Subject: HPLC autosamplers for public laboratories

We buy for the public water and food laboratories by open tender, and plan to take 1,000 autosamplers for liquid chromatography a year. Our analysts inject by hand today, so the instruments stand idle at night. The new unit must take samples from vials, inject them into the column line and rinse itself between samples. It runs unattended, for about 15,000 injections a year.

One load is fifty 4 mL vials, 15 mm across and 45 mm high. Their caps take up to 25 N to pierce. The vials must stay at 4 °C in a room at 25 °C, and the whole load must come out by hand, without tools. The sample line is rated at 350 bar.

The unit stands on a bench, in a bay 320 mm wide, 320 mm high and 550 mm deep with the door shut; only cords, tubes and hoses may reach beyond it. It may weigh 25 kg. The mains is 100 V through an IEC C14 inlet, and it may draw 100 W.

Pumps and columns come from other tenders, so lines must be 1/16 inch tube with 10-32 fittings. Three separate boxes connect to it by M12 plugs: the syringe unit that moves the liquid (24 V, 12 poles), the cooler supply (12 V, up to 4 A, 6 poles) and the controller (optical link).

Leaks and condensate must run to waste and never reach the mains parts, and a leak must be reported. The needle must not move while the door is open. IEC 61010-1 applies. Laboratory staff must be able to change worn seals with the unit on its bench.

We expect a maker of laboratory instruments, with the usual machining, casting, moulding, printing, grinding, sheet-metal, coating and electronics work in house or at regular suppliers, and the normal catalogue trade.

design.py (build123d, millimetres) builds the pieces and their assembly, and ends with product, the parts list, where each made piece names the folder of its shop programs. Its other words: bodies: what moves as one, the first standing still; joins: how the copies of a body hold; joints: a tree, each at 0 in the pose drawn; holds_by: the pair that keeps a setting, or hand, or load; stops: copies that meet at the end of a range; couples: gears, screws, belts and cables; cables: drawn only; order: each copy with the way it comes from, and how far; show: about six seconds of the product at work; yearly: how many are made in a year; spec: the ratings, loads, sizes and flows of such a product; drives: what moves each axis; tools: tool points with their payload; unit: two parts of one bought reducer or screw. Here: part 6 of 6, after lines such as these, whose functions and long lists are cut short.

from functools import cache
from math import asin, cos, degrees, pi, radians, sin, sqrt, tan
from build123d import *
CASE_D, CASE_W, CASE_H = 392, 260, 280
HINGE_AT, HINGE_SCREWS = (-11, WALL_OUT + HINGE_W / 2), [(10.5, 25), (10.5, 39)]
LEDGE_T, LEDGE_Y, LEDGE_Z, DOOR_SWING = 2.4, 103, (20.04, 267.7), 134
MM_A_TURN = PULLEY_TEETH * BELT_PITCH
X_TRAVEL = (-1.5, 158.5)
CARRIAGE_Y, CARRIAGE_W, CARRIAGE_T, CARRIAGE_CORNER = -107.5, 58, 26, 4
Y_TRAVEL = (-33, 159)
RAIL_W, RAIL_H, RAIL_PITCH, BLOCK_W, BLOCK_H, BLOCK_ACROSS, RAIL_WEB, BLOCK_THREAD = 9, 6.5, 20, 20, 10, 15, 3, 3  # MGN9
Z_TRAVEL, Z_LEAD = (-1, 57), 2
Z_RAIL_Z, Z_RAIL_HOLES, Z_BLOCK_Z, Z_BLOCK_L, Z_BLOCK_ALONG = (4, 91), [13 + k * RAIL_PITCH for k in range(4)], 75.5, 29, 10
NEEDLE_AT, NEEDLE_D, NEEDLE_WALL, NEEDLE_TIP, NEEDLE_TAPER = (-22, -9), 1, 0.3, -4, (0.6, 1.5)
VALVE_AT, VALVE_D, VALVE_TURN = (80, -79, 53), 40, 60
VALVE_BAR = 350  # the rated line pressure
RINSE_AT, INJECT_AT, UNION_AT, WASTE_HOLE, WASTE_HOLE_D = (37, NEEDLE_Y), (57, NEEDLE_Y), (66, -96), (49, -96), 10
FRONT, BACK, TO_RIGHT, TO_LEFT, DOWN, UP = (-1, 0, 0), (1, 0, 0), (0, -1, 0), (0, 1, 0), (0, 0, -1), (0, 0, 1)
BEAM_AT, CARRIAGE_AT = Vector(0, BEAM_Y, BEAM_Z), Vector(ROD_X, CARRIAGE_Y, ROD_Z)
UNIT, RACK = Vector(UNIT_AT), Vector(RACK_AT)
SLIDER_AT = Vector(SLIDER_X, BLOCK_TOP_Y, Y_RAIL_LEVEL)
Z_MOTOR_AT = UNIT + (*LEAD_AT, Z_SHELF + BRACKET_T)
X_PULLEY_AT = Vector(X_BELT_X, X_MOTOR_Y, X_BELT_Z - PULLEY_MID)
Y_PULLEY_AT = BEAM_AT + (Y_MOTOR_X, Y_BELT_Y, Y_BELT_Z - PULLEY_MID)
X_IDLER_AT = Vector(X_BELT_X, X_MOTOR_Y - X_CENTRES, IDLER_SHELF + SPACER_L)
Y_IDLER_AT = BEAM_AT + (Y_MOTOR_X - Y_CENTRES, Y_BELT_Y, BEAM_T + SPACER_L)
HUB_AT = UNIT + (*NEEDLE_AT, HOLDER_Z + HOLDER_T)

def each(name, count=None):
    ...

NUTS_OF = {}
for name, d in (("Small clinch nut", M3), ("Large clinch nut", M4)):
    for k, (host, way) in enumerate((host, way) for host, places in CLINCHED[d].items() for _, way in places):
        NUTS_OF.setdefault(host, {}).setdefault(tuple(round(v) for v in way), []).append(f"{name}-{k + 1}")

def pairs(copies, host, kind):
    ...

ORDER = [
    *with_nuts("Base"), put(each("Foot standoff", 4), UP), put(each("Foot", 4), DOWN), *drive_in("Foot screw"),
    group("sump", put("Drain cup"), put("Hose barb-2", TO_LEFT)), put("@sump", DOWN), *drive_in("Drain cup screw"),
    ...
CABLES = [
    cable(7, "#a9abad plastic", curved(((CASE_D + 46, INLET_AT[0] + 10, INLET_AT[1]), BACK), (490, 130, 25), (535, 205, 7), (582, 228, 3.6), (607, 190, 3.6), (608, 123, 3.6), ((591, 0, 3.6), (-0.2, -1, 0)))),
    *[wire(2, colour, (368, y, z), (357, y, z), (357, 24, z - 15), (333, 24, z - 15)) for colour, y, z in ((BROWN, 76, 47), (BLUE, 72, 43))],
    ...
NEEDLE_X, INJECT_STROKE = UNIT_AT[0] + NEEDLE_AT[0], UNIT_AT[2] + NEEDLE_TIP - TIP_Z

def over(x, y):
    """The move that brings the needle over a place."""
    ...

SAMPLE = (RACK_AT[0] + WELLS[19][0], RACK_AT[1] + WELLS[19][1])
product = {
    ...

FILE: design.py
    "joins": [
        # Nuts and standoffs are clinched: the press drives the sheet into a groove in their shank, which is not drawn
        *[[copy, f"{host}-1", "press"] for host, ways in NUTS_OF.items() for copies in ways.values() for copy in copies],
        *pairs(each("Panel standoff", 4) + each("Rear standoff", 2), "Right wall-1", "press"), *pairs(each("Panel standoff", 6)[4:] + each("Rear standoff", 4)[2:], "Left wall-1", "press"),
        *pairs(each("Board standoff", 6), "Partition-1", "press"), *pairs(each("Foot standoff", 4), "Base-1", "press"),
        ["Hinge pin-1", "Hinge-1", "press"], ["Hinge pin-2", "Hinge-2", "press"], *pairs(each("Hinge bush", 2), "Door-1", "press"), ["Rod collar-1", "X rod-1", "press"],
        *pairs(each("Ball bushing", 2), "Carriage-1", "glue"), *pairs(each("Beam dowel", 2) + ["X flag-1"], "Carriage-1", "press"), *pairs(each("Stop collar", 2), "X rod-2", "press"),
        ["Y stop-1", "Beam-1", "press"], ["Y flag-1", "Slider-1", "press"], ["Z flag-1", "Needle holder-1", "press"], ["Needle guide-1", "Stripper foot-1", "press"],
        *pairs(each("Finger dowel", 2) + each("Bracket dowel", 2) + each("Foot dowel", 2), "Needle plate-1", "press"), ["Rinse well-1", "Rinse port-1", "press"],
        ["Needle wheel-1", "Lead screw-1", "glue"], ["Wire saddle-1", "Arm cover-1", "snap"], ["Needle-1", "Needle hub-1", "weld"],  # by laser
        *pairs(each("Seal pin", 2), "Valve shaft-1", "press"), *pairs(each("Stator pin", 2) + ["Valve bearing-1"], "Valve body-1", "press"),
        *pairs(["Tray front-1", "Tray back-1"], "Drip tray-1", "weld"), ["Drain tube-1", "Tray front-1", "weld"], ["Drain tube-2", "Drain tube-1", "weld"],  # TIG
        *pairs(["Hole plug-1", "Tube bush-1"], "Right panel-1", "snap"), ["Cable bush-1", "Bulkhead-1", "snap"], *pairs(each("Cable bush", 6)[1:], "Partition-1", "snap"),
        ["Cable bush-7", "Rear panel-1", "snap"], ["Wall bush-1", "Right wall-1", "snap"], ["Stand bush-1", "Valve stand-1", "snap"],
        ["Mains plug-1", "Mains inlet-1", "press"],  # held by the springs of its contacts, and pulled out by hand
        ["Rating plate-1", "Right panel-1", "glue"], ["Window-1", "Door-1", "glue"], *pairs(each("Side foam", 2) + each("End foam", 2) + ["Drain plate-1"], "Well block-1", "glue"),
        *pairs(["Floor foam-1", "Thermistor-1"], "Drain plate-1", "glue"), ["Rim gasket-1", "Well mask-1", "glue"],
        ["Dam-1", "Base-1", "glue"], ["Air seal-1", "Bulkhead-1", "glue"], ["Door pad-1", "Door liner-1", "glue"],
        *pairs(each("Runner", 2), "Base-1", "rests"),  # the rack slides out forward, off its pins and plug, once the needle is parked; it has no joint
    ],
    "joints": [
        {"name": "X", "type": "slide", "on": "frame", "moves": "arm", "at": CARRIAGE_AT + (0, CARRIAGE_W / 2, 0), "axis": TO_LEFT, "range": X_TRAVEL},
        {"name": "Y", "type": "slide", "on": "arm", "moves": "slider", "at": SLIDER_AT - (0, BLOCK_H / 2, 0), "axis": FRONT, "range": Y_TRAVEL},
        {"name": "Z", "type": "slide", "on": "slider", "moves": "needle", "at": UNIT + (-BLOCK_H / 2, 0, Z_BLOCK_Z), "axis": DOWN, "range": Z_TRAVEL},
        {"name": "valve", "type": "hinge", "on": "frame", "moves": "valve rotor", "at": VALVE_AT, "axis": BACK, "range": [0, VALVE_TURN]},
        {"name": "door", "type": "hinge", "on": "frame", "moves": "door", "at": [*HINGE_AT, LEDGE_Z[0]], "axis": DOWN, "range": [0, DOOR_SWING], "holds_by": "hand"},  # shut, the magnet catch holds it
        {"name": "X motor", "type": "hinge", "on": "frame", "moves": "X rotor", "at": X_PULLEY_AT, "axis": DOWN},
        {"name": "X idler", "type": "hinge", "on": "frame", "moves": "X idler", "at": X_IDLER_AT, "axis": DOWN},
        {"name": "Y motor", "type": "hinge", "on": "arm", "moves": "Y rotor", "at": Y_PULLEY_AT, "axis": UP},
        {"name": "Y idler", "type": "hinge", "on": "arm", "moves": "Y idler", "at": Y_IDLER_AT, "axis": UP},
        {"name": "Z motor", "type": "hinge", "on": "slider", "moves": "Z rotor", "at": Z_MOTOR_AT, "axis": UP},
    ],
    "stops": [
        {"joint": "X", "at": X_TRAVEL[0], "between": ["Carriage-1", "Stop collar-1"]}, {"joint": "X", "at": X_TRAVEL[1], "between": ["Carriage-1", "Stop collar-2"]},
        {"joint": "Y", "at": Y_TRAVEL[0], "between": ["Y block-1", "Sensor block-1"]}, {"joint": "Y", "at": Y_TRAVEL[1], "between": ["Y block-1", "Y stop-1"]},
        {"joint": "Z", "at": Z_TRAVEL[0], "between": ["Z block-1", "Sensor block-2"]}, {"joint": "Z", "at": Z_TRAVEL[1], "between": ["Needle holder-1", "Stripper foot-1"]},
        {"joint": "valve", "at": 0, "between": ["Vane-1", "Stop post-1"]}, {"joint": "valve", "at": VALVE_TURN, "between": ["Vane-1", "Stop post-2"]},
        {"joint": "door", "at": 0, "between": ["Door liner-1", "Magnet catch-1"]}, {"joint": "door", "at": DOOR_SWING, "between": ["Door-1", "Left panel-1"]},
    ],
    "couples": [
        {"follows": "X motor", "drive": "X", "ratio": 360 / MM_A_TURN, "between": ["X pulley-1", "Belt tongue-1"], "belt": "X belt-1"},
        {"follows": "X idler", "drive": "X motor", "between": ["X idler-1", "X pulley-1"], "belt": "X belt-1"},
        {"follows": "Y motor", "drive": "Y", "ratio": 360 / MM_A_TURN, "between": ["Y pulley-1", "Belt clamp-2"], "belt": "Y belt-1"},
        {"follows": "Y idler", "drive": "Y motor", "between": ["Y idler-1", "Y pulley-1"], "belt": "Y belt-1"},
        {"follows": "Z motor", "drive": "Z", "ratio": 360 / Z_LEAD, "between": ["Lead screw-1", "Lead nut-1"], "unit": True},
    ],
    "drives": [
        {"joint": "X", "by": ["X motor-1", "X rotor-1"], "rated": 25, "peak": 45, "speed": 150, "brake": False},
        {"joint": "Y", "by": ["Y motor-1", "Y rotor-1"], "rated": 15, "peak": 24, "speed": 150, "brake": False},
        {"joint": "Z", "by": ["Z motor-1", "Lead screw-1"], "rated": 30, "peak": 60, "speed": 40, "brake": False},
        {"joint": "valve", "by": ["Valve motor-1", "Valve motor shaft-1"], "rated": 2.4, "peak": 3, "speed": 240, "brake": False},
    ],
    "tools": [{"on": "Needle-1", "at": UNIT + (*NEEDLE_AT, NEEDLE_TIP), "payload_kg": 0.1}],
    "cables": CABLES,
    "order": ORDER,
    "show": [  # the door is open only to let the inside be seen; in the product the needle stands still then
        {"move": {"door": 105}, "seconds": 0.8},
        {"move": over(*SAMPLE), "seconds": 1}, {"move": {"Z": 54}, "seconds": 1.4}, {"move": {"Z": 0}, "seconds": 1.4},
        {"move": over(*INJECT_AT), "seconds": 1}, {"move": {"Z": INJECT_STROKE}, "seconds": 0.7}, {"move": {"valve": VALVE_TURN}, "seconds": 0.3}, {"move": {"Z": 0}, "seconds": 0.7},
        {"move": over(*RINSE_AT), "seconds": 0.2}, {"move": {"Z": 55, "valve": 0}, "seconds": 1.4}, {"move": {"Z": 0}, "seconds": 1.4},
    ],
    "spec": {"grams": 21700, "size": [None, None, CASE_H], "volts": 100, "watts": 100, "hot": dict.fromkeys(each("Peltier element", 2), 45),
             "loads": [{"on": "Needle holder-1", "newtons": 25, "way": UP, "at": HUB_AT}, {"joint": "valve", "newton_metres": 2}, {"in": "Stator-1", "bar": VALVE_BAR}]},
}
